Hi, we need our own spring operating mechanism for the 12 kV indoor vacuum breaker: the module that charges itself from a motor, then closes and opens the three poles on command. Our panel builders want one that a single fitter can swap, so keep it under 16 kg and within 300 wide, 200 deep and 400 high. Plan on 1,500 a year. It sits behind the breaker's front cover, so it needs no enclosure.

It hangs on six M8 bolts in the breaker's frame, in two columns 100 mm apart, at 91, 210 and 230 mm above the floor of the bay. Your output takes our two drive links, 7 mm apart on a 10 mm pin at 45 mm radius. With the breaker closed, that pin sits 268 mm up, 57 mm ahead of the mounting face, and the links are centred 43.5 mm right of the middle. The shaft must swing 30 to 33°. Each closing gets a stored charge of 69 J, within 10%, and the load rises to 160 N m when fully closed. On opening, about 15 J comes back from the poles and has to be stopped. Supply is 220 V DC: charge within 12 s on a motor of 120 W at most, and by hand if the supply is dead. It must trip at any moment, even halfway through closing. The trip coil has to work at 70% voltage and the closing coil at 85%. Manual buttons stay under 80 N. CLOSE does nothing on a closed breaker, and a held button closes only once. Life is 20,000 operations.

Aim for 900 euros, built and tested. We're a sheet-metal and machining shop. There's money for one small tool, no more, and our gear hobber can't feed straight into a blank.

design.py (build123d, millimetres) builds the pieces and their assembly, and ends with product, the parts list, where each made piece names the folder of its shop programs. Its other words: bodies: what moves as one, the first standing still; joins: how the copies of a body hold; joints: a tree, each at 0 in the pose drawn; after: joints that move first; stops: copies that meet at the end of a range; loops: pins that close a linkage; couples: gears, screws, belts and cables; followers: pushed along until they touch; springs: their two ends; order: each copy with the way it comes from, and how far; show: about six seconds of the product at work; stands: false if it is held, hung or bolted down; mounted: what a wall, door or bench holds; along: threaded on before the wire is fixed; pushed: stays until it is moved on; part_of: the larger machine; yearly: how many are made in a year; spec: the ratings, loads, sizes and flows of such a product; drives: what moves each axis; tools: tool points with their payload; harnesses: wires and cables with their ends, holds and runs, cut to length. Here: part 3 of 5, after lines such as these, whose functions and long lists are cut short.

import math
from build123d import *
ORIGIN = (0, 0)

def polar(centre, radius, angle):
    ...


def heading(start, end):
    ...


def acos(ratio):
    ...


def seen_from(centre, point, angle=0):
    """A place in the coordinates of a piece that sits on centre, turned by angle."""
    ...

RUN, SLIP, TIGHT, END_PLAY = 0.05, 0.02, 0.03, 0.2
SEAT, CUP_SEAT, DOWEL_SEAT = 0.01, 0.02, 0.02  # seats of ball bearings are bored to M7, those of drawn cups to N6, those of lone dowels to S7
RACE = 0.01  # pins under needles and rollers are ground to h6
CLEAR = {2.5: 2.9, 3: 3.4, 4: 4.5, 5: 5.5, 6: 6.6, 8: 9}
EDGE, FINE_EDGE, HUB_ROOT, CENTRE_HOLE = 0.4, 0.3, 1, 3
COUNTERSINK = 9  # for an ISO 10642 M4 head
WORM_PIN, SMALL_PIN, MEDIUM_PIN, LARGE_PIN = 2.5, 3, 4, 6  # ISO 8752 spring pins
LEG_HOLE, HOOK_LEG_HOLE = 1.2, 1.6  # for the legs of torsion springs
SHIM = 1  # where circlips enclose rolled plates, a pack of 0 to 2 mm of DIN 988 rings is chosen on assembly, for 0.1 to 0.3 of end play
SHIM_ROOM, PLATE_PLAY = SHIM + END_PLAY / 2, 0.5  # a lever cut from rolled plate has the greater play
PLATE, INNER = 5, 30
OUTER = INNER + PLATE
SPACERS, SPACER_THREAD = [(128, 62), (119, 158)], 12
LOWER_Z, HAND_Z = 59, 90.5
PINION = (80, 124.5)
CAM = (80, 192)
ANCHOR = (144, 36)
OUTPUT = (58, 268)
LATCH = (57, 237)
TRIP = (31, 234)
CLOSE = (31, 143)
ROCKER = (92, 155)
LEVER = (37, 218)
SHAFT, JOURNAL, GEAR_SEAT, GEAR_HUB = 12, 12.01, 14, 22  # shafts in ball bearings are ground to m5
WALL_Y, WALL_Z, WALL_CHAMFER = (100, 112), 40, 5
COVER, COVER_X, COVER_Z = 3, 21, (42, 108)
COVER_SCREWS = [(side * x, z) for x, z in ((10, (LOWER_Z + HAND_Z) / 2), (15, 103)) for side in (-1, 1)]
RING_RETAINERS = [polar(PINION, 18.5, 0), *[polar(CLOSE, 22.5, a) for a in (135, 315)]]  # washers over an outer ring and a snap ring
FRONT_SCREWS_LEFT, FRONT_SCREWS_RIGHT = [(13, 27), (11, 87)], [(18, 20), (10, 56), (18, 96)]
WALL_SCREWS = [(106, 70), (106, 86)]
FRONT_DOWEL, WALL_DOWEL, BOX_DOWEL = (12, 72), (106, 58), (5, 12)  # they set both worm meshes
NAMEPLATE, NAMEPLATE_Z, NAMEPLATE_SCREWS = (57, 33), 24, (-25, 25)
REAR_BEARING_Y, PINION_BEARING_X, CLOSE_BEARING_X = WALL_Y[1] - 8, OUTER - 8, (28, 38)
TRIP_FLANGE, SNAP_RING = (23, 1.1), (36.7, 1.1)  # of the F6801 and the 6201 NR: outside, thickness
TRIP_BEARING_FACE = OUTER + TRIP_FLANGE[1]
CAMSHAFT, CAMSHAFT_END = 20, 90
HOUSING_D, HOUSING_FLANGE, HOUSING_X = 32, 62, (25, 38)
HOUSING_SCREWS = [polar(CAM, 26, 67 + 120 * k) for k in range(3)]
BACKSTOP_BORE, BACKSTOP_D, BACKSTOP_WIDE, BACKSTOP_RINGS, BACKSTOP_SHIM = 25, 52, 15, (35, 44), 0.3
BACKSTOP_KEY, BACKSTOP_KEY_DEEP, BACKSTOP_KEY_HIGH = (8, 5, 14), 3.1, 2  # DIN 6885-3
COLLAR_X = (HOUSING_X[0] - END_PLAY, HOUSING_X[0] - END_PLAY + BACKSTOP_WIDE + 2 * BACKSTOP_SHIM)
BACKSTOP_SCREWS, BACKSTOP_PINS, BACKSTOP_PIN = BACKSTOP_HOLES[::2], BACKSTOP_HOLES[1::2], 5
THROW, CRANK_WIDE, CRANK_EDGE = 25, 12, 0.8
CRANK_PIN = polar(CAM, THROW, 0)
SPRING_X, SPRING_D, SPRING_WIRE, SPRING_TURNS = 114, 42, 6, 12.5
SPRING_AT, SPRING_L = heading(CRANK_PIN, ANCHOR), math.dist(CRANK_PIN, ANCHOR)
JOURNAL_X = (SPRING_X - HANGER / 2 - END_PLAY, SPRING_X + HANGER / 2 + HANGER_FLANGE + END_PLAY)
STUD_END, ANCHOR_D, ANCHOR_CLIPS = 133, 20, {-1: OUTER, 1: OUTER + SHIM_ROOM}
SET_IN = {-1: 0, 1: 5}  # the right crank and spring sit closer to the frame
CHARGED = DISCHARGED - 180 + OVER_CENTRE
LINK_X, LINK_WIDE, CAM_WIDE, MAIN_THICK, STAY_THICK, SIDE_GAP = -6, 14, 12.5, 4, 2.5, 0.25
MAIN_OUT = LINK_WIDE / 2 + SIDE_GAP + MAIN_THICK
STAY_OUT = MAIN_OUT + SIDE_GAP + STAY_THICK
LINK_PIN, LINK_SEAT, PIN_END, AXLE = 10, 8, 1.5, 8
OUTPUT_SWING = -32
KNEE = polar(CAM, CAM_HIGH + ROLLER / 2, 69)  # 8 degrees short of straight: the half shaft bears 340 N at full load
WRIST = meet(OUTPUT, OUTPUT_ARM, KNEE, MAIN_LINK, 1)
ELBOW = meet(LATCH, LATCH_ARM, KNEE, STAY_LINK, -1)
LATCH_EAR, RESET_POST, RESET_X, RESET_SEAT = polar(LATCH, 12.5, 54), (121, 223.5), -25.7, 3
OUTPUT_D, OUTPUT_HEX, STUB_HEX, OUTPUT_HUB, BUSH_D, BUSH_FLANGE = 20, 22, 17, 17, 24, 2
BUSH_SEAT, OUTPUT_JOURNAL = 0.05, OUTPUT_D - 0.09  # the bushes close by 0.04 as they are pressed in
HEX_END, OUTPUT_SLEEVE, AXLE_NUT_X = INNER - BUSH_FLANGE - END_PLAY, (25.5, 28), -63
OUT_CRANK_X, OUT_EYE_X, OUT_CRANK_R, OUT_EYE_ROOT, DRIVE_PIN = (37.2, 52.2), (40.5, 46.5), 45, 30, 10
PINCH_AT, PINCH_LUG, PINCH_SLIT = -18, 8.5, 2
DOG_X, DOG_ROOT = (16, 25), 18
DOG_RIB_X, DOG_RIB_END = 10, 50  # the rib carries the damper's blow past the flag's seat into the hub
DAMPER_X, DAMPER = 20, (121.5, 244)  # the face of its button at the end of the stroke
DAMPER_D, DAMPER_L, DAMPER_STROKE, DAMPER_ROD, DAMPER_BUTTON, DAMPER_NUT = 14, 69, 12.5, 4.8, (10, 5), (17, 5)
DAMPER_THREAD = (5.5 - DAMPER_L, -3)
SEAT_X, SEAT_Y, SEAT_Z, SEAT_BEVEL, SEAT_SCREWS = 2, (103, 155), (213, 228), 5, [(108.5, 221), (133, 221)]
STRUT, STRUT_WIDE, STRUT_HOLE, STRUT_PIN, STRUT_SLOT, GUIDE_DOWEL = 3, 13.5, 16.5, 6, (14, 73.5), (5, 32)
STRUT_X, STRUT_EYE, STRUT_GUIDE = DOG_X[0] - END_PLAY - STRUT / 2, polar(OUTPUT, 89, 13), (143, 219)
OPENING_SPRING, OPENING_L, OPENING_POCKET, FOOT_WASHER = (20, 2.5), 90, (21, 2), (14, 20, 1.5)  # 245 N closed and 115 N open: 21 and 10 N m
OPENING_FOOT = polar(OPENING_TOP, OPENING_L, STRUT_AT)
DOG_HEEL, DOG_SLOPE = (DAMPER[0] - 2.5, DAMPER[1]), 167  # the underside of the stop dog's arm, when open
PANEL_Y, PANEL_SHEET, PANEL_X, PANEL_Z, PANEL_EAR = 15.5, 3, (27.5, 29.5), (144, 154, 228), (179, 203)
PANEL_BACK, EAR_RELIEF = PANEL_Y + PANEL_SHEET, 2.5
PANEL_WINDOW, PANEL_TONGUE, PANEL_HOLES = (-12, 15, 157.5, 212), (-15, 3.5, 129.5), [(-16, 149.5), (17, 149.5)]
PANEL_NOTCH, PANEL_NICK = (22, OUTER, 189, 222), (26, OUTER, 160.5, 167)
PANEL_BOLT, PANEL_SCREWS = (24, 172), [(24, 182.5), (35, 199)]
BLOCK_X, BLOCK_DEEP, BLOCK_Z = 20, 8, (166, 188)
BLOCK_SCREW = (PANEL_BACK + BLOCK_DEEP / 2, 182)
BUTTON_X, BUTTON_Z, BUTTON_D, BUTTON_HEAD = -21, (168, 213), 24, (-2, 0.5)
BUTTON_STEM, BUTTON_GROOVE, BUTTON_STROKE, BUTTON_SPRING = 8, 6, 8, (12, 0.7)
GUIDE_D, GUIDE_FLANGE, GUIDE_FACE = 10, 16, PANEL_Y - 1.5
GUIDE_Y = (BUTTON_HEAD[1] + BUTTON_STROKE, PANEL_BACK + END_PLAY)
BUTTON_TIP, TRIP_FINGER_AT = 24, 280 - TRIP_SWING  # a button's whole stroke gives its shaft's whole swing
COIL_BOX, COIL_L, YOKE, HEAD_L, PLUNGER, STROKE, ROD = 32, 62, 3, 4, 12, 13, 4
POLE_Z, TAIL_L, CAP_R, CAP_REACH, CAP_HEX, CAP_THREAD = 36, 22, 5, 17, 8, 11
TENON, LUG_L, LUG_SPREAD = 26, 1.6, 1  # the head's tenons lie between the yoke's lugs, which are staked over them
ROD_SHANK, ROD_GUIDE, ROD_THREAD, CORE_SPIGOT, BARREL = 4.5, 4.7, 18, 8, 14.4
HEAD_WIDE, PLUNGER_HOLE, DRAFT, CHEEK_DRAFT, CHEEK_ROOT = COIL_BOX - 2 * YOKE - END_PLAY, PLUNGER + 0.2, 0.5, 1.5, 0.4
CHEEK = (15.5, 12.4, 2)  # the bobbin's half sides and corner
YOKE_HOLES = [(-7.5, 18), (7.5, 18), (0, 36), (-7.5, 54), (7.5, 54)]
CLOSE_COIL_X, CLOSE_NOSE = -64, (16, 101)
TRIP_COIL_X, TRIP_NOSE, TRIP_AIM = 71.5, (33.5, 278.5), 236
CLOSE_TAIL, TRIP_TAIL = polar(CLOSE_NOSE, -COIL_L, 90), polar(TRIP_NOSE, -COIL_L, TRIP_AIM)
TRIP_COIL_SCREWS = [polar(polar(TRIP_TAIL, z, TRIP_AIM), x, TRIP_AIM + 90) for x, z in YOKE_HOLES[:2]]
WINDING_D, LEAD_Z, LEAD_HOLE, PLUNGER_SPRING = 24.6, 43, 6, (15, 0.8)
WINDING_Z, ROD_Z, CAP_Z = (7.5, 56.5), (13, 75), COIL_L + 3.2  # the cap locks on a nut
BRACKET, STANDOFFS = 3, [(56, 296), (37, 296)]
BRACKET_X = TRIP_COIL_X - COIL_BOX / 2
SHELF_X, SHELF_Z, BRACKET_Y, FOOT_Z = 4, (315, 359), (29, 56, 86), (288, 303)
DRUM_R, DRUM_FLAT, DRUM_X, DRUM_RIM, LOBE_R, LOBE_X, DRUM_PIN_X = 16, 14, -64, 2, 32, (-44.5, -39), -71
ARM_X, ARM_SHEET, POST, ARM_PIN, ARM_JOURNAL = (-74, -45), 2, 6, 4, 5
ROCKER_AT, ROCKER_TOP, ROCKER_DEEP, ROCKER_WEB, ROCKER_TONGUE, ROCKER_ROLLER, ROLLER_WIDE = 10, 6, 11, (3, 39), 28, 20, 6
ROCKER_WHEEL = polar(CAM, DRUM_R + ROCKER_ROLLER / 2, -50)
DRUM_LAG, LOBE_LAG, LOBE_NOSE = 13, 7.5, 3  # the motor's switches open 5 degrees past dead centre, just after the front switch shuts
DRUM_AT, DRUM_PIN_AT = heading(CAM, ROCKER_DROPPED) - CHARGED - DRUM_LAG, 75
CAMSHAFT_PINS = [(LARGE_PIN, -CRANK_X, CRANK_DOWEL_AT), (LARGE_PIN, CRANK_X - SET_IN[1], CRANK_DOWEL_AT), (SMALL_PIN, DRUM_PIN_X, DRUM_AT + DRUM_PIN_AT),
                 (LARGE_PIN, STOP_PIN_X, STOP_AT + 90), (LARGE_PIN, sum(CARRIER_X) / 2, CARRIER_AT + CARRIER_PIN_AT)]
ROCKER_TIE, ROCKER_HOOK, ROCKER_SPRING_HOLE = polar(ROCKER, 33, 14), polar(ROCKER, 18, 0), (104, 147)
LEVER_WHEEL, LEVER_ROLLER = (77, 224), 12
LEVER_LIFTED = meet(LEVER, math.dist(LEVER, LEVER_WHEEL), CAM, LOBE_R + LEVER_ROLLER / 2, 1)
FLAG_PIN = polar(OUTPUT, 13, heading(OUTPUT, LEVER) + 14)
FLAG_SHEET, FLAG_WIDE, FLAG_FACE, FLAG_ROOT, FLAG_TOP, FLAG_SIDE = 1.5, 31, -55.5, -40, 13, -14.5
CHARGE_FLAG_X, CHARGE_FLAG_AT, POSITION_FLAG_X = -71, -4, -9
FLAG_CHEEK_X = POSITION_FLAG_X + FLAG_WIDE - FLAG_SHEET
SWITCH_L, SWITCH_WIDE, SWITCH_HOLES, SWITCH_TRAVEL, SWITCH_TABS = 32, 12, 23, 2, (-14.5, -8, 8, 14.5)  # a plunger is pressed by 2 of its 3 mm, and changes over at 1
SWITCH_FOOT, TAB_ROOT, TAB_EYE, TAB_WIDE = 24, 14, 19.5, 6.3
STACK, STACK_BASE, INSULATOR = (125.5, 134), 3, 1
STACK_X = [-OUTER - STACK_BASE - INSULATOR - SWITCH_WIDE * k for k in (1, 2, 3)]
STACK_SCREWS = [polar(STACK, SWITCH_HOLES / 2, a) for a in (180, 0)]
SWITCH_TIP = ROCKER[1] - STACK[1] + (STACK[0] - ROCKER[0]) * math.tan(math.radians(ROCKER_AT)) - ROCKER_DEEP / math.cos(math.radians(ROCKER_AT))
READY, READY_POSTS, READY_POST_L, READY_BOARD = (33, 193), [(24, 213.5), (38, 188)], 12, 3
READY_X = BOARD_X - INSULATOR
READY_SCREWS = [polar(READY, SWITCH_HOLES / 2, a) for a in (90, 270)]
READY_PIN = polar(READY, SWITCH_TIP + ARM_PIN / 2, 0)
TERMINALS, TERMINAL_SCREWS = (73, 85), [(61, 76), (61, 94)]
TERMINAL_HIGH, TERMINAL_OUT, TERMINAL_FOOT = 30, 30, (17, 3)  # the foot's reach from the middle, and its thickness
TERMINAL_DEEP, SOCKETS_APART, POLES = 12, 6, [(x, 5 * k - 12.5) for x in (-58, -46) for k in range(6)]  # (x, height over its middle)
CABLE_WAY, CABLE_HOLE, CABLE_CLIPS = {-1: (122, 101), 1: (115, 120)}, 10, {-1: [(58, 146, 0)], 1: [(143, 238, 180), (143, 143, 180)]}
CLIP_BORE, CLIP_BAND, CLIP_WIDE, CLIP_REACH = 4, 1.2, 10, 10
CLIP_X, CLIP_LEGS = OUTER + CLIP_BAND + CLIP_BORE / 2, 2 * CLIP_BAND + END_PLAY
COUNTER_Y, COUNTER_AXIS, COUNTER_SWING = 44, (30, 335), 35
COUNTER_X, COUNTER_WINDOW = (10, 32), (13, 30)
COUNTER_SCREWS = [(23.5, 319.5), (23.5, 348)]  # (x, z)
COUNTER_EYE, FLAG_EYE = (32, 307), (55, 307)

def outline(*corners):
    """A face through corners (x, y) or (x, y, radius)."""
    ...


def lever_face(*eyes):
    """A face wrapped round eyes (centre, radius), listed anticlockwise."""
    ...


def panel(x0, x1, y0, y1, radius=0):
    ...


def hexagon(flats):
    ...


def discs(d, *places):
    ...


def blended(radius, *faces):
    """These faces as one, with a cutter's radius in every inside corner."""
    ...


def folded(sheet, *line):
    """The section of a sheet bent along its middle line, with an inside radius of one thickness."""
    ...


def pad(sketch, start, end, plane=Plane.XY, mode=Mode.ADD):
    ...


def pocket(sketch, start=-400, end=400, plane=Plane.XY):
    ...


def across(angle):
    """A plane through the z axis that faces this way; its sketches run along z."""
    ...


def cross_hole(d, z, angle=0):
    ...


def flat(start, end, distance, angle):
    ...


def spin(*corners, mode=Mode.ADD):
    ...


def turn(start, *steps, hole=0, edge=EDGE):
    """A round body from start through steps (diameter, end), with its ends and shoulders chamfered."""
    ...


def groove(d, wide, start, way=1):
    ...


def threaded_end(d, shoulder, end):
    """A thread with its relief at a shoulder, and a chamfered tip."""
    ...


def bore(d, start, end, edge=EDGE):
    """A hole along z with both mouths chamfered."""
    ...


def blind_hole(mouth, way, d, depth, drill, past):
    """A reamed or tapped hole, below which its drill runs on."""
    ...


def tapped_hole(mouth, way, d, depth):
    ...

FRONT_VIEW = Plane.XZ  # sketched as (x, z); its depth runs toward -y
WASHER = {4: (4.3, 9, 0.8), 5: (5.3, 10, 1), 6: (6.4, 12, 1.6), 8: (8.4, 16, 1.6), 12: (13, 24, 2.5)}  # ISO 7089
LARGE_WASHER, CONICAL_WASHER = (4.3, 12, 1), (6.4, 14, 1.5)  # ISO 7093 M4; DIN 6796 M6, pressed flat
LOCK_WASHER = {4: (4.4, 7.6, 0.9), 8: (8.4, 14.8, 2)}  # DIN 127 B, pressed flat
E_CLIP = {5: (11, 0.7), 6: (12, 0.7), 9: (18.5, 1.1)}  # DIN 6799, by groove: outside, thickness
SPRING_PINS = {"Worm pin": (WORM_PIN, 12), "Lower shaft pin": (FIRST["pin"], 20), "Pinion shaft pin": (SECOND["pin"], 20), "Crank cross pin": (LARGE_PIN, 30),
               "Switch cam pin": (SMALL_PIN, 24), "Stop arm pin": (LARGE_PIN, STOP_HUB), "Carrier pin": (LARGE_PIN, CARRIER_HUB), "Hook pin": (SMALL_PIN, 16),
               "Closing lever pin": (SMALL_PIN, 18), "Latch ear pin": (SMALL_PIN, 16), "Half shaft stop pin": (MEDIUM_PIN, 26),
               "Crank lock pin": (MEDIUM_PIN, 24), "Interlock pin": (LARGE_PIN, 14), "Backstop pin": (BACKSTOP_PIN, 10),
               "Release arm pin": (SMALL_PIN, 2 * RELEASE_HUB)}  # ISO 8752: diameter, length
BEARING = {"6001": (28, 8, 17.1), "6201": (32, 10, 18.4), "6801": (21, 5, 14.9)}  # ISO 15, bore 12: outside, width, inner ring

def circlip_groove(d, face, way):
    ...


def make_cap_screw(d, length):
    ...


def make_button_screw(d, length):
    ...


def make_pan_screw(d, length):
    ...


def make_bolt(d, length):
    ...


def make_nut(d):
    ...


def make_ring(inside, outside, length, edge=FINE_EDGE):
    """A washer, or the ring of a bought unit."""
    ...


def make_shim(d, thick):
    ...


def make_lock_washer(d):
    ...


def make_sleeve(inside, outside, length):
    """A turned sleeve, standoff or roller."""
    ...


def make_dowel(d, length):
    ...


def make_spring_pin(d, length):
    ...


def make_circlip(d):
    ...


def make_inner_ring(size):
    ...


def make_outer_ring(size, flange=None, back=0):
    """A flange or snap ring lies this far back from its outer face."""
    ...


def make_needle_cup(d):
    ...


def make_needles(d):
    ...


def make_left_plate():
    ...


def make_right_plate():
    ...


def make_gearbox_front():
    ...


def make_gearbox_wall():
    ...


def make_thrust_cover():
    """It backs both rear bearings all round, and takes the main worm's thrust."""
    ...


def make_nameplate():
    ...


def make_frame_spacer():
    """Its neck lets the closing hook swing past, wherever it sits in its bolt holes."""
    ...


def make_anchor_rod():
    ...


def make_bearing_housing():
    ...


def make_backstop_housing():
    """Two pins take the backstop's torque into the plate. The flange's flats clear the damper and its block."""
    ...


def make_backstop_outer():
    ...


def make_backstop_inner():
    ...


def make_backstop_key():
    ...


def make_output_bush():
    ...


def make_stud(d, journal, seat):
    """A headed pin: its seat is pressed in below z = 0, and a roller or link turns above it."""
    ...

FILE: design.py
def make_knee_pin():
    with BuildPart() as pin:
        turn(-STAY_OUT - PIN_END, (LINK_SEAT + TIGHT, STAY_THICK - STAY_OUT), (LINK_PIN - RUN, -LINK_WIDE / 2), (LINK_PIN - RACE, LINK_WIDE / 2),
             (LINK_PIN - RUN, STAY_OUT - STAY_THICK), (LINK_SEAT + TIGHT, STAY_OUT + PIN_END), edge=0.2)
        for side in (-1, 1):
            circlip_groove(LINK_SEAT, side * STAY_OUT, side)
    return pin.part


def make_wrist_pin():
    with BuildPart() as pin:
        turn(-MAIN_OUT - PIN_END, (LINK_SEAT + TIGHT, MAIN_THICK - MAIN_OUT), (LINK_PIN - RUN, MAIN_OUT - MAIN_THICK), (LINK_SEAT + TIGHT, MAIN_OUT + PIN_END), edge=0.2)
        for side in (-1, 1):
            circlip_groove(LINK_SEAT, side * MAIN_OUT, side)
    return pin.part


OUT_SHIM_X = OUT_CRANK_X[1] + WASHER[12][2]
OUT_CLIP_X = OUT_SHIM_X + SHIM_ROOM


def make_output_shaft():
    with BuildPart() as shaft:
        turn(CHARGE_FLAG_X - 3, (SHAFT - RUN, CHARGE_FLAG_X + FLAG_WIDE + END_PLAY), (OUTPUT_JOURNAL, OUT_CRANK_X[0]), (SHAFT, OUT_CLIP_X + 3), edge=0.15)
        pad(hexagon(OUTPUT_HEX - RUN), -HEX_END, HEX_END)
        pad(hexagon(STUB_HEX - RUN), *OUT_CRANK_X)
        circlip_groove(SHAFT, CHARGE_FLAG_X - END_PLAY, -1)
        circlip_groove(SHAFT, OUT_CLIP_X, 1)
    return shaft.part


def make_output_lever():
    with BuildPart() as lever:
        pad(lever_face((ORIGIN, OUTPUT_HUB), (seen_from(OUTPUT, WRIST), 9.5)), -LINK_WIDE / 2, LINK_WIDE / 2)
        pocket(hexagon(OUTPUT_HEX))
        pocket(discs(LINK_PIN, seen_from(OUTPUT, WRIST)))
    return lever.part


def make_stop_dog():
    """The opening spring pulls on its arm, which lands on the damper and on the interlock's tail."""
    hub = lever_face((ORIGIN, OUTPUT_HUB), ((-17.5, 20), 2), ((-23, 13.5), 2), ((-25, 6), 2))
    root, heel, instep = (seen_from(OUTPUT, p, OUTPUT_SWING) for p in (polar(DOG_HEEL, 58, DOG_SLOPE), DOG_HEEL, polar(DOG_HEEL, 11, 0)))
    eye = seen_from(OUTPUT, STRUT_EYE)
    back = heading(ORIGIN, eye) + acos((OUTPUT_HUB - 6.5) / math.hypot(*eye))
    arm = outline(root, (*heel, 20), (*instep, 4.2), polar(eye, 6.5, 185), polar(eye, 6.5, back), polar(ORIGIN, OUTPUT_HUB, back))
    with BuildPart() as dog:
        pad(hub, LINK_X + LINK_WIDE / 2, DOG_RIB_X)
        pad(blended(4.2, hub, arm, discs(13, eye)), DOG_RIB_X, DOG_X[1])
        pocket(panel(DOG_RIB_END, 100, -30, 30), DOG_RIB_X, DOG_X[0])
        pocket(panel(-30, DOG_ROOT, -30, 30), FLAG_CHEEK_X)
        pocket(hexagon(OUTPUT_HEX))
        pocket(discs(STRUT_PIN, eye))
    return dog.part


def make_damper_block():
    """It holds the damper, and seats the opening spring round its strut."""
    (front, back), (low, high) = SEAT_Y, SEAT_Z
    with BuildPart() as block:
        pad(outline((INNER, front), (INNER, back), (SEAT_X, back, 2), (SEAT_X, 130, 2), (11, 130, 4.2), (11, front)), low, high)
        chamfer(block.edges().filter_by(Axis.X).group_by(Axis.Z)[0].sort_by(Axis.Y)[0], SEAT_BEVEL)  # clears the stop roller
        pocket(discs(DAMPER_D, (DAMPER_X, DAMPER[0])))
        with Locations(Pos(STRUT_X, STRUT_GUIDE[0], low) * Rot(180, 0, 0)):
            CounterBoreHole(STRUT_HOLE / 2, OPENING_POCKET[0] / 2, OPENING_POCKET[1])
        for place in SEAT_SCREWS:
            tapped_hole((INNER, *place), (-1, 0, 0), 6, 8.5)
        pocket(discs(GUIDE_DOWEL[0], STRUT_GUIDE), plane=Plane.YZ)
    return block.part


def make_damper():
    """Its nose, on z = 0, is the button's stop."""
    with BuildPart() as damper:
        turn(-DAMPER_L, (11, DAMPER_THREAD[0]), (DAMPER_D, DAMPER_THREAD[1]), (11, 0))
        pocket(discs(DAMPER_ROD + RUN), -2 * DAMPER_STROKE - 1)
        for angle in (0, 180):
            flat(-DAMPER_L, DAMPER_THREAD[0], 5, angle)
    return damper.part


def make_damper_rod():
    with BuildPart() as rod:
        turn(-DAMPER_STROKE, (DAMPER_ROD, DAMPER_STROKE), (DAMPER_BUTTON[0], DAMPER_STROKE + DAMPER_BUTTON[1]))
    return rod.part


def make_damper_nut():
    flats, high = DAMPER_NUT
    with BuildPart() as nut:
        turn(0, (1.2 * flats, high), hole=DAMPER_D, edge=0.09 * flats)
        pad(hexagon(flats), 0, high, mode=Mode.INTERSECT)
    return nut.part


def make_spring_strut():
    """It hangs through the opening spring, which presses on its foot. Its slot runs on the guide dowel, and keeps the spring captive when its eye is unpinned."""
    foot, half, slot = math.dist(STRUT_EYE, OPENING_FOOT) + FOOT_WASHER[2], STRUT_WIDE / 2, GUIDE_DOWEL[0] / 2 + 0.15
    side = [(-half, -half, half), (foot, -half), (foot, -FOOT_WASHER[1] / 2), (foot + 5, -FOOT_WASHER[1] / 2, 2)]
    with BuildPart() as strut:
        pad(outline(*side, *[(x, -y, *rest) for x, y, *rest in side[::-1]]), -STRUT / 2, STRUT / 2)
        pocket(discs(STRUT_PIN + 1))
        pocket(panel(*STRUT_SLOT, -slot, slot, slot))
    return strut.part


def make_strut_pin():
    seat = DOG_X[1] - DOG_X[0]
    with BuildPart() as pin:
        add(make_stud(STRUT_PIN, STRUT + 2 * END_PLAY, seat + 2))
        groove(5, E_CLIP[5][1] + 0.05, -seat, -1)
    return pin.part


def make_long_output_sleeve():
    return make_sleeve(*OUTPUT_SLEEVE, HEX_END + LINK_X - LINK_WIDE / 2)


def make_short_output_sleeve():
    return make_sleeve(*OUTPUT_SLEEVE, HEX_END - POSITION_FLAG_X - FLAG_WIDE)


def make_output_crank(slit=True):
    """A screw pinches its slit hub on the hexagon. Its eye is thinned for the breaker's two drive links, which hang on a 10 mm pin with circlips."""
    eye, screw = (OUT_CRANK_R, 0), (PINCH_AT, sum(OUT_CRANK_X) / 2)
    with BuildPart() as crank:
        pad(blended(1, lever_face((ORIGIN, 15), (eye, 10)), panel(PINCH_AT - 6, 0, -PINCH_LUG, PINCH_LUG, 1)), *OUT_CRANK_X)
        for faces in zip(OUT_CRANK_X, OUT_EYE_X):
            pocket(panel(OUT_EYE_ROOT, 2 * OUT_CRANK_R, -20, 20), *sorted(faces))
        pocket(hexagon(STUB_HEX))
        pocket(discs(DRIVE_PIN, eye))
        if slit:
            pocket(panel(2 * PINCH_AT, 0, -PINCH_SLIT / 2, PINCH_SLIT / 2))
        pocket(discs(6, screw), plane=FRONT_VIEW)
        pocket(discs(CLEAR[6], screw), -PINCH_LUG, 0, FRONT_VIEW)
    return crank.part


def make_reset_post():
    with BuildPart() as post:
        turn(-OUTER - 2, (9, -OUTER), (POST + TIGHT, -INNER), (5.5, RESET_X + 3.5), edge=FINE_EDGE)  # its seat is knurled
        groove(RESET_SEAT, 4, RESET_X - 2)
    return post.part


# ---------------------------------------------------------------- Buttons
def make_button_panel():
    """Its ear is screwed to the left plate, and its right side to the panel block."""
    (bottom, step, top), (narrow, wide), (low, high), (left, right, tip) = PANEL_Z, PANEL_X, PANEL_EAR, PANEL_TONGUE
    relief, ear, middle, root = 2 * PANEL_SHEET + 1 - INNER, PANEL_SHEET / 2 - INNER, PANEL_Y + PANEL_SHEET / 2, PANEL_BACK + PANEL_SHEET + 1
    edge = [(narrow, bottom, 2), (narrow, step), (wide, step + wide - narrow), (wide, top, 2)]  # the step clears the closing shaft's bearings
    notch = [(-wide, high + EAR_RELIEF), (relief, high + EAR_RELIEF), (relief, low - EAR_RELIEF), (-wide, low - EAR_RELIEF)]
    corner, *foot = [(-x, *rest) for x, *rest in edge[::-1]]
    with BuildPart() as plate:
        pad(outline((left, bottom, 1), (left, tip, 1), (right, tip, 1), (right, bottom, 1), *edge, corner, *notch, *foot), -PANEL_BACK, -PANEL_Y, FRONT_VIEW)
        pad(folded(PANEL_SHEET, (relief, middle), (ear, middle), (ear, root)), low, high)
        pad(outline((root, low), (28, low, 2), (39.5, high - 7, 4), (39.5, high, 3), (root, high)), -INNER, PANEL_SHEET - INNER, Plane.YZ)
        pocket(panel(*PANEL_WINDOW, 4), plane=FRONT_VIEW)
        pocket(panel(*PANEL_NOTCH, 2), plane=FRONT_VIEW)  # for the pawl post's screw
        pocket(panel(*PANEL_NICK, 1), plane=FRONT_VIEW)
        for d, *places in ((GUIDE_D, *[(BUTTON_X, z) for z in BUTTON_Z]), (CLEAR[4], PANEL_BOLT), (2.5, *PANEL_HOLES)):
            pocket(discs(d, *places), plane=FRONT_VIEW)
        pocket(discs(3, *PANEL_SCREWS), plane=Plane.YZ)
    return plate.part


def make_panel_block():
    with BuildPart() as block:
        pad(panel(BLOCK_X, INNER, PANEL_BACK, PANEL_BACK + BLOCK_DEEP), *BLOCK_Z)
        pocket(discs(4, PANEL_BOLT), plane=FRONT_VIEW)
        pocket(discs(4, BLOCK_SCREW), plane=Plane.YZ)
    return block.part


def make_button():
    with BuildPart() as button:
        turn(BUTTON_HEAD[0], (BUTTON_D, BUTTON_HEAD[1]), (BUTTON_STEM - 2 * RUN, BUTTON_TIP))
        groove(BUTTON_GROOVE, E_CLIP[BUTTON_GROOVE][1] + 0.05, GUIDE_Y[1])
    return button.part


def make_button_guide():
    """Its nose centres the button's spring and ends the stroke."""
    with BuildPart() as guide:
        turn(GUIDE_Y[0], (GUIDE_D, GUIDE_FACE), (GUIDE_FLANGE, PANEL_Y), (GUIDE_D + TIGHT, GUIDE_Y[1]), edge=FINE_EDGE)
        bore(BUTTON_STEM, *GUIDE_Y, FINE_EDGE)
    return guide.part


# ---------------------------------------------------------------- Solenoids: z runs from the tail face the way they push
def make_solenoid_yoke(staked=True):
    leg, lug = (COIL_BOX - YOKE) / 2, (COIL_BOX - TENON) / 2
    spread = LUG_SPREAD * staked
    top = COIL_L + LUG_L * lug / (lug + spread)
    with BuildPart() as yoke:
        pad(folded(YOKE, (-leg, top), (-leg, YOKE / 2), (leg, YOKE / 2), (leg, top)), -COIL_BOX / 2, COIL_BOX / 2, Plane.YZ)
        pocket(panel(-TENON / 2, TENON / 2, COIL_L - HEAD_L, COIL_L), plane=FRONT_VIEW)
        pocket(panel(spread - TENON / 2, TENON / 2 - spread, COIL_L, top), plane=FRONT_VIEW)
        pocket(discs(PLUNGER_HOLE))
        pocket(discs(3, *YOKE_HOLES), plane=FRONT_VIEW)
    return yoke.part


def make_solenoid_head():
    with BuildPart() as head:
        with BuildSketch(Plane.XY.offset(COIL_L - HEAD_L)):
            Rectangle(COIL_BOX, HEAD_WIDE)
            Rectangle(TENON - END_PLAY, COIL_BOX)
        extrude(amount=HEAD_L)
        pocket(discs(CORE_SPIGOT))
    return head.part


def make_solenoid_core():
    with BuildPart() as core:
        turn(POLE_Z, (PLUNGER - RUN, COIL_L - HEAD_L), (CORE_SPIGOT + TIGHT, COIL_L), edge=FINE_EDGE)
        bore(ROD_GUIDE, POLE_Z, COIL_L, FINE_EDGE)
    return core.part


def bobbin_cheek(grow=0):
    x, y, corner = (size + grow for size in CHEEK)
    return panel(-x, x, -y, y, corner)


def make_bobbin():
    """Its bore is drafted from the middle to both ends, and the cheeks thin toward their rims."""
    (low, high), top, middle, rim = WINDING_Z, COIL_L - HEAD_L, sum(WINDING_Z) / 2, 21
    slope = math.tan(math.radians(DRAFT))
    thinning = (rim - BARREL / 2) * math.tan(math.radians(CHEEK_DRAFT))
    with BuildPart() as bobbin:
        spin((PLUNGER / 2, middle), (PLUNGER / 2 + (middle - YOKE) * slope, YOKE), (7.7, YOKE), (7.8, 2 * YOKE, CHEEK_ROOT), (rim, 2 * YOKE), (rim, low - thinning),
             (BARREL / 2, low, CHEEK_ROOT), (BARREL / 2, high, CHEEK_ROOT), (rim, high + thinning), (rim, top), (PLUNGER / 2 + (top - middle) * slope, top))
        pad(bobbin_cheek(), 0, COIL_L, mode=Mode.INTERSECT)
    return bobbin.part


def make_winding():  # 220 V DC, 190 ohms, short duty
    with BuildPart() as winding:
        turn(WINDING_Z[0] + CHEEK_ROOT, (WINDING_D, WINDING_Z[1] - CHEEK_ROOT), hole=BARREL, edge=0)
    return winding.part


def make_coil_wrap():
    with BuildPart() as wrap:
        pad(bobbin_cheek(0.4), 2 * YOKE, COIL_L - HEAD_L)
        pocket(bobbin_cheek())
        pocket(discs(LEAD_HOLE, (LEAD_Z, 0)), 0, plane=across(0))  # the leads come out here
    return wrap.part


def make_plunger():
    face = POLE_Z - STROKE
    with BuildPart() as plunger:
        turn(-TAIL_L - 3.5, (PLUNGER - 0.2, face))
        groove(9, E_CLIP[9][1] + 0.05, -TAIL_L, -1)
        blind_hole((0, 0, face), (0, 0, -1), ROD, face - ROD_Z[0] + 0.5, ROD - 0.2, 1)
    return plunger.part


def make_push_rod():
    with BuildPart() as rod:
        turn(ROD_Z[0], (ROD + TIGHT, POLE_Z - STROKE), (ROD_SHANK, ROD_Z[1] - ROD_THREAD), edge=FINE_EDGE)
        threaded_end(ROD, ROD_Z[1] - ROD_THREAD, ROD_Z[1])
    return rod.part


def striker_body():
    tip = COIL_L + CAP_REACH + CAP_R
    spin((0, CAP_Z), (CAP_HEX / 2 - 0.2, CAP_Z), (CAP_R, CAP_Z + 0.7), (CAP_R, tip, CAP_R), (0, tip))


def make_striker_cap():
    with BuildPart() as cap:
        striker_body()
        pad(hexagon(CAP_HEX), CAP_Z, COIL_L + 2 * CAP_REACH, mode=Mode.INTERSECT)
        tapped_hole((0, 0, CAP_Z), (0, 0, 1), ROD, CAP_THREAD)
    return cap.part


def make_bracket_standoff():
    return make_sleeve(CLEAR[4], 10, BRACKET_X - BRACKET - OUTER)


def make_solenoid_bracket():
    foot, leg = -OUTER - BRACKET / 2, CLOSE_NOSE[0] + (COIL_BOX + BRACKET) / 2
    with BuildPart() as bracket:
        pad(folded(BRACKET, (foot, 0), (foot, leg), (CLOSE_COIL_X - COIL_BOX / 2, leg)), 16, CLOSE_NOSE[1] + 1)
        pocket(panel(-100, -OUTER - 4 * BRACKET, 0, CLOSE_TAIL[1]), plane=FRONT_VIEW)
        pocket(discs(CLEAR[6], *FRONT_SCREWS_LEFT), plane=Plane.YZ)
        pocket(discs(CLEAR[3], *[(CLOSE_COIL_X + x, CLOSE_TAIL[1] + z) for x, z in YOKE_HOLES[3:]]), plane=FRONT_VIEW)
    return bracket.part

def make_top_bracket():
    side, front = BRACKET_X - BRACKET / 2, COUNTER_Y + BRACKET / 2
    (toe, ankle, back), (sole, instep) = BRACKET_Y, FOOT_Z
    with BuildPart() as bracket:
        pad(folded(BRACKET, (SHELF_X, front), (side, front), (side, back)), *SHELF_Z)
        fillet(bracket.edges().filter_by(Axis.Y).group_by(Axis.X)[0], 2)
        pad(outline((toe, sole, 2), (back, sole, 2), (back, SHELF_Z[0]), (ankle, SHELF_Z[0]), (ankle, instep, 1), (toe, instep, 2)), BRACKET_X - BRACKET, BRACKET_X, Plane.YZ)
        pocket(discs(3, *COUNTER_SCREWS), plane=FRONT_VIEW)
        pocket(discs(CLEAR[3], *TRIP_COIL_SCREWS), plane=Plane.YZ)
        with Locations(*[Plane.YZ.offset(BRACKET_X) * Pos(*p) for p in STANDOFFS]):
            CounterSinkHole(CLEAR[4] / 2, COUNTERSINK / 2, counter_sink_angle=90)
    return bracket.part


# ---------------------------------------------------------------- Switches, flags and counter
def make_switch_cam():
    """Its flat, which releases the motor switches, faces x."""
    nose = polar(ORIGIN, LOBE_R - LOBE_NOSE, heading(CAM, LEVER_LIFTED) - CHARGED - LOBE_LAG - DRUM_AT)
    with BuildPart() as cam:
        turn(CRANK_WIDE - CAMSHAFT_END + END_PLAY, (25, DRUM_X), (2 * DRUM_R, LOBE_X[0]), edge=0)
        flat(DRUM_X + DRUM_RIM, LOBE_X[0], DRUM_FLAT, 0)
        pad(lever_face((ORIGIN, DRUM_R + 0.5), (nose, LOBE_NOSE)), *LOBE_X)  # it raises the charge flag
        pocket(discs(CAMSHAFT))
        cross_hole(SMALL_PIN, DRUM_PIN_X, DRUM_PIN_AT)
    return cam.part


def make_rocker_stud():
    return make_stud(ARM_PIN, ROLLER_WIDE + END_PLAY, ARM_SHEET)


def make_rocker_roller():
    return make_sleeve(ARM_JOURNAL, ROCKER_ROLLER, ROLLER_WIDE)


def make_lever_post():
    with BuildPart() as post:
        turn(ARM_X[0] - 2.5, (POST - RUN, ARM_X[1] + END_PLAY), (9, -OUTER), (POST + TIGHT, -INNER))
        groove(5, E_CLIP[5][1] + 0.05, ARM_X[0] - END_PLAY, -1)
    return post.part


def make_switch_rocker():
    wheel, tie, hook = (seen_from(ROCKER, p, ROCKER_AT) for p in (ROCKER_WHEEL, ROCKER_TIE, ROCKER_HOOK))
    web, (outer, inner) = ARM_SHEET / 2 - ROCKER_DEEP, (ARM_X[0] + ARM_SHEET / 2, ARM_X[1] - ARM_SHEET / 2)
    (start, end), relief = ROCKER_WEB, ROCKER_TONGUE - ARM_SHEET
    with BuildPart() as rocker:
        pad(folded(ARM_SHEET, (ROCKER_TOP, outer), (web, outer), (web, inner), (ROCKER_TOP, inner)), start, end, Plane.YZ)
        nose = outline((-POST, -3.5, 1), (start, 2 * ARM_SHEET - ROCKER_DEEP), (start, ROCKER_TOP), (-POST, ROCKER_TOP, 1))
        for cheek in (outer, inner):
            pad(nose, cheek - ARM_SHEET / 2, cheek + ARM_SHEET / 2)
        pad(lever_face(((start, 1), 5), ((relief, 1), 5), (wheel, 5)), ARM_X[1] - ARM_SHEET, ARM_X[1])
        pocket(panel(relief, end, -ROCKER_DEEP, -3), ARM_X[1] - 2 * ARM_SHEET)
        pad(panel(ROCKER_TONGUE, end, -ROCKER_DEEP, ARM_SHEET - ROCKER_DEEP), ARM_X[1] - 2 * ARM_SHEET, ARM_X[1] + 2.5)  # tongue over the inner switch
        for d, place in ((POST, ORIGIN), (ARM_PIN, wheel), (ARM_PIN - DOWEL_SEAT, tie)):
            pocket(discs(d, place))
        pocket(discs(LEG_HOLE, hook), ARM_X[1] - ARM_SHEET)
    return rocker.part


def make_charge_lever():
    wheel, tail = seen_from(LEVER, LEVER_WHEEL), seen_from(LEVER, READY_PIN)
    finger_at, finger = heading(LEVER, FLAG_PIN), math.dist(LEVER, FLAG_PIN)
    back = seen_from(LEVER, LATCH, finger_at)[1] + AXLE / 2  # it rests on the latch axle
    with BuildPart() as lever:
        pad(lever_face((ORIGIN, 6), (wheel, 5.5)), 0, ARM_SHEET)
        pad(lever_face((ORIGIN, 6), (tail, 4.5)), 0, ARM_SHEET)
        pad(Rot(0, 0, finger_at) * outline((0, back), (finger + 5, back, 2), (finger + 5, -2, 1), (finger - 8, -2, 10), (0, 5)), 0, ARM_SHEET)
        for d, place in ((POST, ORIGIN), (ARM_PIN, wheel), (ARM_PIN, tail)):
            pocket(discs(d, place))
    return lever.part


def make_charge_link():
    reach, half = math.dist(LEVER, LEVER_WHEEL), 6
    flange = half + 1.5 * ARM_SHEET
    with BuildPart() as link:
        pad(outline((-half, -half, half), (reach + 5, -half, 5), (reach + 5, half), (-half, half, half)), 0, ARM_SHEET)
        pad(folded(ARM_SHEET, (0, ARM_SHEET / 2), (flange, ARM_SHEET / 2), (flange, 20)), reach - 8, reach + 5, Plane.YZ)
        pocket(discs(POST))
        pocket(discs(ARM_PIN, (reach, 0)))
    return link.part


def make_charge_pin():
    with BuildPart() as pin:
        turn(ARM_X[0] - 1, (ARM_PIN + TIGHT, ARM_X[1]), (ARM_JOURNAL - RUN, LOBE_X[1] - 0.5), (8, LOBE_X[1] + 0.7), edge=FINE_EDGE)
    return pin.part


def make_switch_stud():
    """It presses the front switch; its collar holds it square in the charge lever."""
    with BuildPart() as stud:
        turn(-14, (ARM_PIN, -ARM_SHEET - 2), (7, -ARM_SHEET), (ARM_PIN + TIGHT, 0.5), edge=FINE_EDGE)
    return stud.part


def make_charge_sleeve():
    return make_sleeve(ARM_PIN + END_PLAY, 7, ARM_X[1] - ARM_X[0] - 2 * ARM_SHEET)


def make_charge_roller():
    return make_sleeve(ARM_JOURNAL, LEVER_ROLLER, 5.3)


def make_carrier_standoff():
    return make_sleeve(CLEAR[4], 9, READY_POST_L)


def flag_face(skirt):
    """The two facets that show in turn in the breaker's window, and the bends to both cheeks."""
    face, half = FLAG_FACE + FLAG_SHEET / 2, FLAG_SHEET / 2
    pad(folded(FLAG_SHEET, (FLAG_ROOT, half), (face, half), (face, FLAG_WIDE - half), (FLAG_ROOT, FLAG_WIDE - half)), -FLAG_TOP, -FLAG_SIDE, FRONT_VIEW)
    pad(folded(FLAG_SHEET, (face, FLAG_SIDE), (face, -17), polar((face, -17), skirt, -66)), 0, FLAG_WIDE)
    for start in (0, FLAG_WIDE - 2 * FLAG_SHEET):
        pocket(panel(FLAG_FACE, FLAG_ROOT, FLAG_SIDE - FLAG_SHEET, FLAG_SIDE), start, start + 2 * FLAG_SHEET)  # bend reliefs


def make_charge_flag():
    pin = seen_from(OUTPUT, FLAG_PIN, CHARGE_FLAG_AT)
    with BuildPart() as flag:
        flag_face(28.5)
        fillet(flag.edges().filter_by(lambda edge: math.isclose(edge.length, FLAG_SHEET)).group_by(Axis.Y)[0].sort_by(Axis.Z)[-1], 5)
        for start, back in ((0, 9.5), (FLAG_WIDE - FLAG_SHEET, 27)):
            pad(panel(FLAG_ROOT, back, FLAG_SIDE, FLAG_TOP), start, start + FLAG_SHEET)
            pad(discs(10, pin), start, start + FLAG_SHEET)
        pocket(discs(SHAFT))
        pocket(discs(ARM_PIN - DOWEL_SEAT, pin))
    return flag.part


def make_position_flag():
    y, z = seen_from(OUTPUT, FLAG_EYE)
    with BuildPart() as flag:
        flag_face(24.5)
        pad(panel(FLAG_ROOT, 0, FLAG_SIDE, FLAG_TOP), FLAG_WIDE - FLAG_SHEET, FLAG_WIDE)
        pad(discs(32), FLAG_WIDE - FLAG_SHEET, FLAG_WIDE)
        pad(outline((FLAG_ROOT, FLAG_SIDE), (-20, FLAG_SIDE, 2), (-20, 10, 6), (y + 7, 21, 4), (y + 7, z + 3, 2), (y - 2.5, z + 3, 2), (y - 2.5, 25, 3), (-30, FLAG_TOP, 3), (FLAG_ROOT, FLAG_TOP)), 0, FLAG_SHEET)
        pocket(hexagon(OUTPUT_HEX))
        pocket(discs(2, (y, z)))
    return flag.part


def make_switch():
    """Its holes lie on x and its plunger along y; tabs 6.3 x 0.8."""
    end = SWITCH_L / 2
    with BuildPart() as switch:
        pad(outline((-end, -SWITCH_FOOT, 1), (end, -SWITCH_FOOT, 1), (end, 5, 3), (8, 5.5, 2), (4.5, 10, 3), (-4.5, 10, 3), (-8, 5.5, 2), (-end, 5, 3)), 0, SWITCH_WIDE)
        chamfer(switch.edges().filter_by(Axis.Z, reverse=True), 0.4)
        pocket(discs(3.1, (-SWITCH_HOLES / 2, 0), (SWITCH_HOLES / 2, 0)))
        pocket(discs(4.1, (0, SWITCH_WIDE / 2)), -10, 2, FRONT_VIEW)
        for x in SWITCH_TABS:
            pocket(panel(x - 2.5, x + 2.5, -SWITCH_FOOT, -TAB_ROOT), 1.5, SWITCH_WIDE - 1.5)
            pocket(discs(4, (x, -TAB_EYE)), SWITCH_WIDE - 1.5)  # lets a wire out to the side
        for recess in (panel(-14, 14, -22.5, -20.5, 0.5), panel(-14, 14, -19, -15, 0.5), panel(-7.5, 7.5, -13, 3, 1)):
            pocket(recess, 0, 0.4)
        for recess in (panel(-4.5, 4.5, -SWITCH_FOOT, 1 - SWITCH_FOOT), *[panel(x - 0.5, x + 0.5, -SWITCH_FOOT, -5) for x in (-end, end)]):
            pocket(recess, 1.5, SWITCH_WIDE - 1.5)  # the side walls stand on as ribs
        pocket(discs(2, (0, SWITCH_WIDE / 2)), SWITCH_FOOT - 2.5, SWITCH_FOOT, FRONT_VIEW)
    return switch.part


def make_switch_tab():
    half = TAB_WIDE / 2
    with BuildPart() as tab:
        pad(outline((-SWITCH_FOOT, -half, 1), (-TAB_ROOT, -half), (-TAB_ROOT, half), (-SWITCH_FOOT, half, 1)), -0.4, 0.4, Plane.YZ)
        pocket(discs(1.7, (-TAB_EYE, 0)), plane=Plane.YZ)
    return tab.part


def make_switch_plunger():
    with BuildPart() as plunger:
        spin((0, -2), (2, -2), (2, SWITCH_TIP, 2), (0, SWITCH_TIP))
    return plunger.part


def make_insulating_sheet():
    with BuildPart() as sheet:
        pad(panel(-16.5, 16.5, -13, 6, 2), 0, INSULATOR)
        pocket(discs(CLEAR[3], *[seen_from(STACK, p) for p in STACK_SCREWS]))
    return sheet.part


def make_switch_base():
    with BuildPart() as base:
        pad(outline((-39, -18, 2), (17, -18, 2), (17, 6, 2), (-27, 6, 2)), 0, STACK_BASE)  # its toe keeps the pinion shaft's bearing in
        pocket(discs(CLEAR[3], *[seen_from(STACK, p) for p in STACK_SCREWS]))
    return base.part


def make_switch_carrier():
    with BuildPart() as board:
        pad(lever_face(*[(seen_from(READY, p), r) for p, r in zip((READY_POSTS[0], READY_SCREWS[1], READY_POSTS[1], READY_SCREWS[0]), (5.5, 4.5, 6.5, 4))]), 0, READY_BOARD)
        pocket(discs(3, *[seen_from(READY, p) for p in READY_SCREWS]))
        pocket(discs(CLEAR[4], seen_from(READY, READY_POSTS[0])))
        with Locations(Pos(*seen_from(READY, READY_POSTS[1])) * Rot(180, 0, 0)):
            CounterSinkHole(CLEAR[4] / 2, COUNTERSINK / 2, counter_sink_angle=90)
    return board.part


def make_terminal_block():
    """It stands on z = 0. Its foot lies to the front and its sockets face the back, 6.5 or more from the earthed screws and plate."""
    half, (reach, thick) = TERMINAL_HIGH / 2, TERMINAL_FOOT
    with BuildPart() as block:
        pad(panel(-TERMINAL_DEEP / 2, TERMINAL_DEEP / 2, -half, half, 0.8), -TERMINAL_OUT, 0)
        pad(panel(-reach, 0, -half, half, 2), -thick, 0)  # foot and sockets
        pocket(discs(CLEAR[3], *[seen_from(TERMINALS, p) for p in TERMINAL_SCREWS]))
        pocket(discs(3, *[(z, x + OUTER + side * SOCKETS_APART / 2) for x, z in POLES for side in (-1, 1)]), -2, plane=Plane.YZ)
    return block.part


def make_cable_clip():
    loop, bend, end = (CLIP_BORE + CLIP_BAND) / 2, 1 + CLIP_BAND / 2, CLIP_REACH + CLIP_WIDE / 2
    middle, upper = CLIP_X - OUTER, CLIP_LEGS - CLIP_BAND / 2
    fall = 90 - acos((middle - upper - bend) / (loop + bend))
    knee = polar((0, middle), loop + bend, -fall)
    with BuildPart() as clip:
        with BuildLine(Plane.XZ) as path:
            Line((end, CLIP_BAND / 2), (0, CLIP_BAND / 2))
            CenterArc((0, middle), loop, -90, -270 - fall)
            CenterArc(knee, bend, 180 - fall, 90 + fall)
            Line((knee[0], upper), (end, upper))
        with BuildSketch(Plane(origin=(end, 0, CLIP_BAND / 2), x_dir=(0, 1, 0), z_dir=(-1, 0, 0))):
            Rectangle(CLIP_WIDE, CLIP_BAND)
        sweep(path=path.line)
        fillet(clip.edges().filter_by(Axis.Z).group_by(Axis.X)[-1], 0.4 * CLIP_WIDE)
        pocket(discs(4.4, (CLIP_REACH, 0)))
    return clip.part


def make_grommet():
    inside, waist, barb, rim, lip = 3, CABLE_HOLE / 2, 0.7, 7, 2
    with BuildPart() as grommet:
        spin((inside, INNER - lip), (waist - barb, INNER - lip), (waist + barb, INNER), (waist, INNER), (waist, OUTER), (rim, OUTER), (rim, OUTER + lip, 1.2), (inside, OUTER + lip, 0.8))
    return grommet.part


def make_counter():
    """Built about its spindle, with z along it."""
    back = COUNTER_Y - COUNTER_AXIS[0]
    with BuildPart() as counter:
        pad(panel(-9, back, -11, 9.5, 2), *COUNTER_X)
        pad(panel(-5, back, -10, 9, 4), 4, 10)
        pad(panel(back - 2, back, -19, 16.5), *COUNTER_X)
        pad(discs(9), 0, 4)
        pad(panel(-6.5, 0, -8, 7, 0.5), 4.5, 10)  # cover of the ratchet
        pad(panel(-9.6, -8, -9, 7.5, 0.5), 11.5, 31)  # bezel
        pocket(panel(-10, -8.2, -4.5, 3), *COUNTER_WINDOW)  # window
        pocket(discs(4.1), 0, 12)
        pocket(discs(CLEAR[3], *[(z - COUNTER_AXIS[1], x) for x, z in COUNTER_SCREWS]), plane=Plane.YZ)
    return counter.part


def make_counter_drums():
    with BuildPart() as drums:
        pad(panel(-8.5, -8.2, -4.5, 3), *COUNTER_WINDOW)
        for k in range(5):
            pad(panel(-8.9, -8.5, -4, 2.5), 13.4 + 3.35 * k, 16.2 + 3.35 * k)
    return drums.part


def make_counter_arm():
    (y, z), clamp_screw = seen_from(COUNTER_AXIS, COUNTER_EYE), make_pan_screw(3, 6)
    with BuildPart() as arm:
        turn(POSITION_FLAG_X + FLAG_SHEET, (8, -END_PLAY), (4, 11.8), edge=0)
        pad(panel(-4, y + 2.5, z - 2.5, 7, 1), POSITION_FLAG_X, POSITION_FLAG_X + FLAG_SHEET)
        pocket(discs(2, (y, z)))
        pad(panel(-4, 4, -4, 7, 1), POSITION_FLAG_X, -2)  # clamp on the spindle
        add(Plane(origin=(-4, 3.5, -5), z_dir=(-1, 0, 0)) * clamp_screw)
    return arm.part


# ---------------------------------------------------------------- Placing
def on(x, place, angle=0):
    return Plane(origin=(x, *place), x_dir=(0, *polar(ORIGIN, 1, angle)), z_dir=(1, 0, 0)).location


def out(side, x, place, angle=0):
    """On the left (-1) or right (1), x from the middle, with z pointing outward."""
    return Plane(origin=(side * x, *place), x_dir=(0, *polar(ORIGIN, 1, angle)), z_dir=(side, 0, 0)).location


def along(x, place, angle, radius=0, roll=0):
    """With z along a heading, this far out from a place."""
    return Plane(origin=(x, *polar(place, radius, angle)), x_dir=(1, 0, 0), z_dir=(0, *polar(ORIGIN, 1, angle))).location * Rot(0, 0, roll)


def lengthwise(y, z):
    """On a gearbox shaft: z to the back, x up."""
    return along(0, (y, z), 0, roll=-90)


def stretched(x, spring, roll=90):
    return along(x, spring["ends"][0], spring["at"], roll=roll)


SIDES = (-1, 1)
SPRINGS = {side: side * (SPRING_X - SET_IN[side]) for side in SIDES}
SOLENOIDS = [along(CLOSE_COIL_X, CLOSE_TAIL, 90), along(TRIP_COIL_X, TRIP_TAIL, TRIP_AIM, roll=-90)]
SWITCHES = [*[on(x, STACK) for x in STACK_X], on(READY_X - SWITCH_WIDE, READY, -90)]
EYES = [(side, place, SPRING_AT + turned) for side in SIDES for place, turned in ((CRANK_PIN, 0), (ANCHOR, 180))]
EYE_SEATS = [out(side, JOURNAL_X[1] - SET_IN[side], place) for side, place, _ in EYES]
BEARINGS_6001 = [*[lengthwise(y, z) for z in (LOWER_Z, HAND_Z) for y in (0, REAR_BEARING_Y)], *[out(side, PINION_BEARING_X, PINION) for side in SIDES]]
TRIP_BEARINGS = [out(side, TRIP_BEARING_FACE - BEARING["6801"][1], TRIP) for side in SIDES]
CAMSHAFT_HOLES = [along(x, CAM, angle) for _, x, angle in CAMSHAFT_PINS]
HOUSING_SEATS = [out(side, OUTER, p) for side, places in zip(SIDES, (HOUSING_SCREWS, BACKSTOP_SCREWS)) for p in places]
BUTTONS = [along(BUTTON_X, (0, z), 0) for z in BUTTON_Z]
SOLENOID_SEATS = [*[SOLENOIDS[0] * Pos(x, COIL_BOX / 2 + BRACKET, z) * Rot(-90, 0, 0) for x, z in YOKE_HOLES[3:]], *[out(-1, BRACKET - BRACKET_X, p) for p in TRIP_COIL_SCREWS]]
CLIP_SEATS = [out(side, OUTER, (y, z), angle) for side, clips in CABLE_CLIPS.items() for y, z, angle in clips]
RETAINERS = [on(OUTER + lift, p) for p, lift in zip(RING_RETAINERS, (0, SNAP_RING[1], SNAP_RING[1]))]
LINK_CLIPS = [out(side, x + side * LINK_X, p) for x, p in ((STAY_OUT, ELBOW), (STAY_OUT, KNEE), (MAIN_OUT, WRIST)) for side in SIDES]
DAMPER_NOSE = along(DAMPER_X, DAMPER, 90, -DAMPER_BUTTON[1])


def copies(piece, places):
    return [place * piece for place in places]


if __name__ == "__main__":
    circlip = make_circlip(SHAFT)
    assembly = Compound(children=[
        Location() * make_left_plate(),  # Left plate-1
        Location() * make_right_plate(),  # Right plate-1
        Location() * make_gearbox_front(),  # Gearbox front-1
        Location() * make_gearbox_wall(),  # Gearbox wall-1
        Location() * make_thrust_cover(),  # Thrust cover-1
        *copies(make_button_screw(4, 10), [along(x, (WALL_Y[1] + COVER, z), 0) for x, z in COVER_SCREWS]),  # Cover screw
        along(0, (0, NAMEPLATE_Z), 180) * make_nameplate(),  # Nameplate-1
        *copies(make_pan_screw(2.5, 5), [along(x, (-1, NAMEPLATE_Z), 180) for x in NAMEPLATE_SCREWS]),  # Nameplate screw
        *copies(make_cap_screw(6, 12), [out(-1, OUTER, p) for p in WALL_SCREWS] + [out(1, OUTER, p) for p in WALL_SCREWS + FRONT_SCREWS_RIGHT]),  # Gearbox screw
        *copies(make_button_screw(6, 16), [out(-1, OUTER + BRACKET, p) for p in FRONT_SCREWS_LEFT]),  # Bracket screw
        *copies(make_dowel(*BOX_DOWEL), [out(side, OUTER - BOX_DOWEL[1], p) for side in SIDES for p in (FRONT_DOWEL, WALL_DOWEL)]),  # Gearbox dowel
        *copies(make_frame_spacer(), [on(0, p) for p in SPACERS]),  # Frame spacer
        *copies(make_ring(*WASHER[8], 0), [out(-1, OUTER, p) for p in SPACERS]),  # Spacer washer
        *copies(make_bolt(8, 16), [out(-1, OUTER + WASHER[8][2], p) for p in SPACERS]),  # Spacer bolt
        *copies(make_nut(8), [on(OUTER, p) for p in SPACERS]),  # Spacer nut
        on(0, ANCHOR) * make_anchor_rod(),  # Anchor rod-1
        on(OUTER, ANCHOR) * make_shim(ANCHOR_D, SHIM),  # Anchor shim-1
        *copies(make_circlip(ANCHOR_D), [out(side, ANCHOR_CLIPS[side], ANCHOR) for side in SIDES]),  # Anchor circlip
        out(-1, 0, CAM, heading(CAM, HOUSING_SCREWS[0])) * make_bearing_housing(),  # Bearing housing-1
        on(0, CAM) * make_backstop_housing(),  # Backstop housing-1
        *copies(make_spring_pin(*SPRING_PINS["Backstop pin"]), [on(INNER, p, heading(CAM, p)) for p in BACKSTOP_PINS]),  # Backstop pin
        *copies(make_lock_washer(4), HOUSING_SEATS),  # Housing lock washer
        *copies(make_button_screw(4, 10), [seat * Pos(0, 0, LOCK_WASHER[4][2]) for seat in HOUSING_SEATS]),  # Housing screw
        out(-1, sum(HOUSING_X) / 2, CAM) * make_needle_cup(CAMSHAFT),  # Needle cup-1
        out(-1, sum(HOUSING_X) / 2, CAM) * make_needles(CAMSHAFT),  # Needles-1
        on(COLLAR_X[0] + BACKSTOP_SHIM, CAM) * make_backstop_outer(),  # Backstop bearing outer-1
        on(COLLAR_X[0] + BACKSTOP_SHIM, CAM) * make_backstop_inner(),  # Backstop bearing inner-1
        along(sum(COLLAR_X) / 2, CAM, 0, BACKSTOP_BORE / 2 - BACKSTOP_KEY_DEEP) * make_backstop_key(),  # Backstop key-1
        *copies(make_shim(BACKSTOP_BORE, BACKSTOP_SHIM), [on(x, CAM) for x in (COLLAR_X[0], COLLAR_X[1] - BACKSTOP_SHIM)]),  # Backstop shim
        *copies(make_output_bush(), [out(side, 0, OUTPUT) for side in SIDES]),  # Output bush
        *copies(make_outer_ring("6001"), BEARINGS_6001),  # Gear bearing outer
        *copies(make_inner_ring("6001"), BEARINGS_6001),  # Gear bearing inner
        out(-1, CLOSE_BEARING_X[0], CLOSE) * make_outer_ring("6201"),  # Closing bearing outer-1
        out(-1, CLOSE_BEARING_X[0], CLOSE) * make_inner_ring("6201"),  # Closing bearing inner-1
        on(CLOSE_BEARING_X[0], CLOSE) * make_outer_ring("6201", SNAP_RING, CLOSE_BEARING_X[1] - OUTER - SNAP_RING[1]),  # Locating bearing outer-1
        on(CLOSE_BEARING_X[0], CLOSE) * make_inner_ring("6201"),  # Locating bearing inner-1
        *copies(make_outer_ring("6801", TRIP_FLANGE), TRIP_BEARINGS),  # Trip bearing outer
        *copies(make_inner_ring("6801"), TRIP_BEARINGS),  # Trip bearing inner
        *copies(make_ring(*LARGE_WASHER, 0), RETAINERS),  # Retaining washer
        *copies(make_ring(4, 8, SNAP_RING[1], 0), [on(OUTER, p) for p in RING_RETAINERS[1:]]),  # Retaining shim
        *copies(make_pan_screw(4, 6), [place * Pos(0, 0, LARGE_WASHER[2]) for place in RETAINERS]),  # Retaining screw
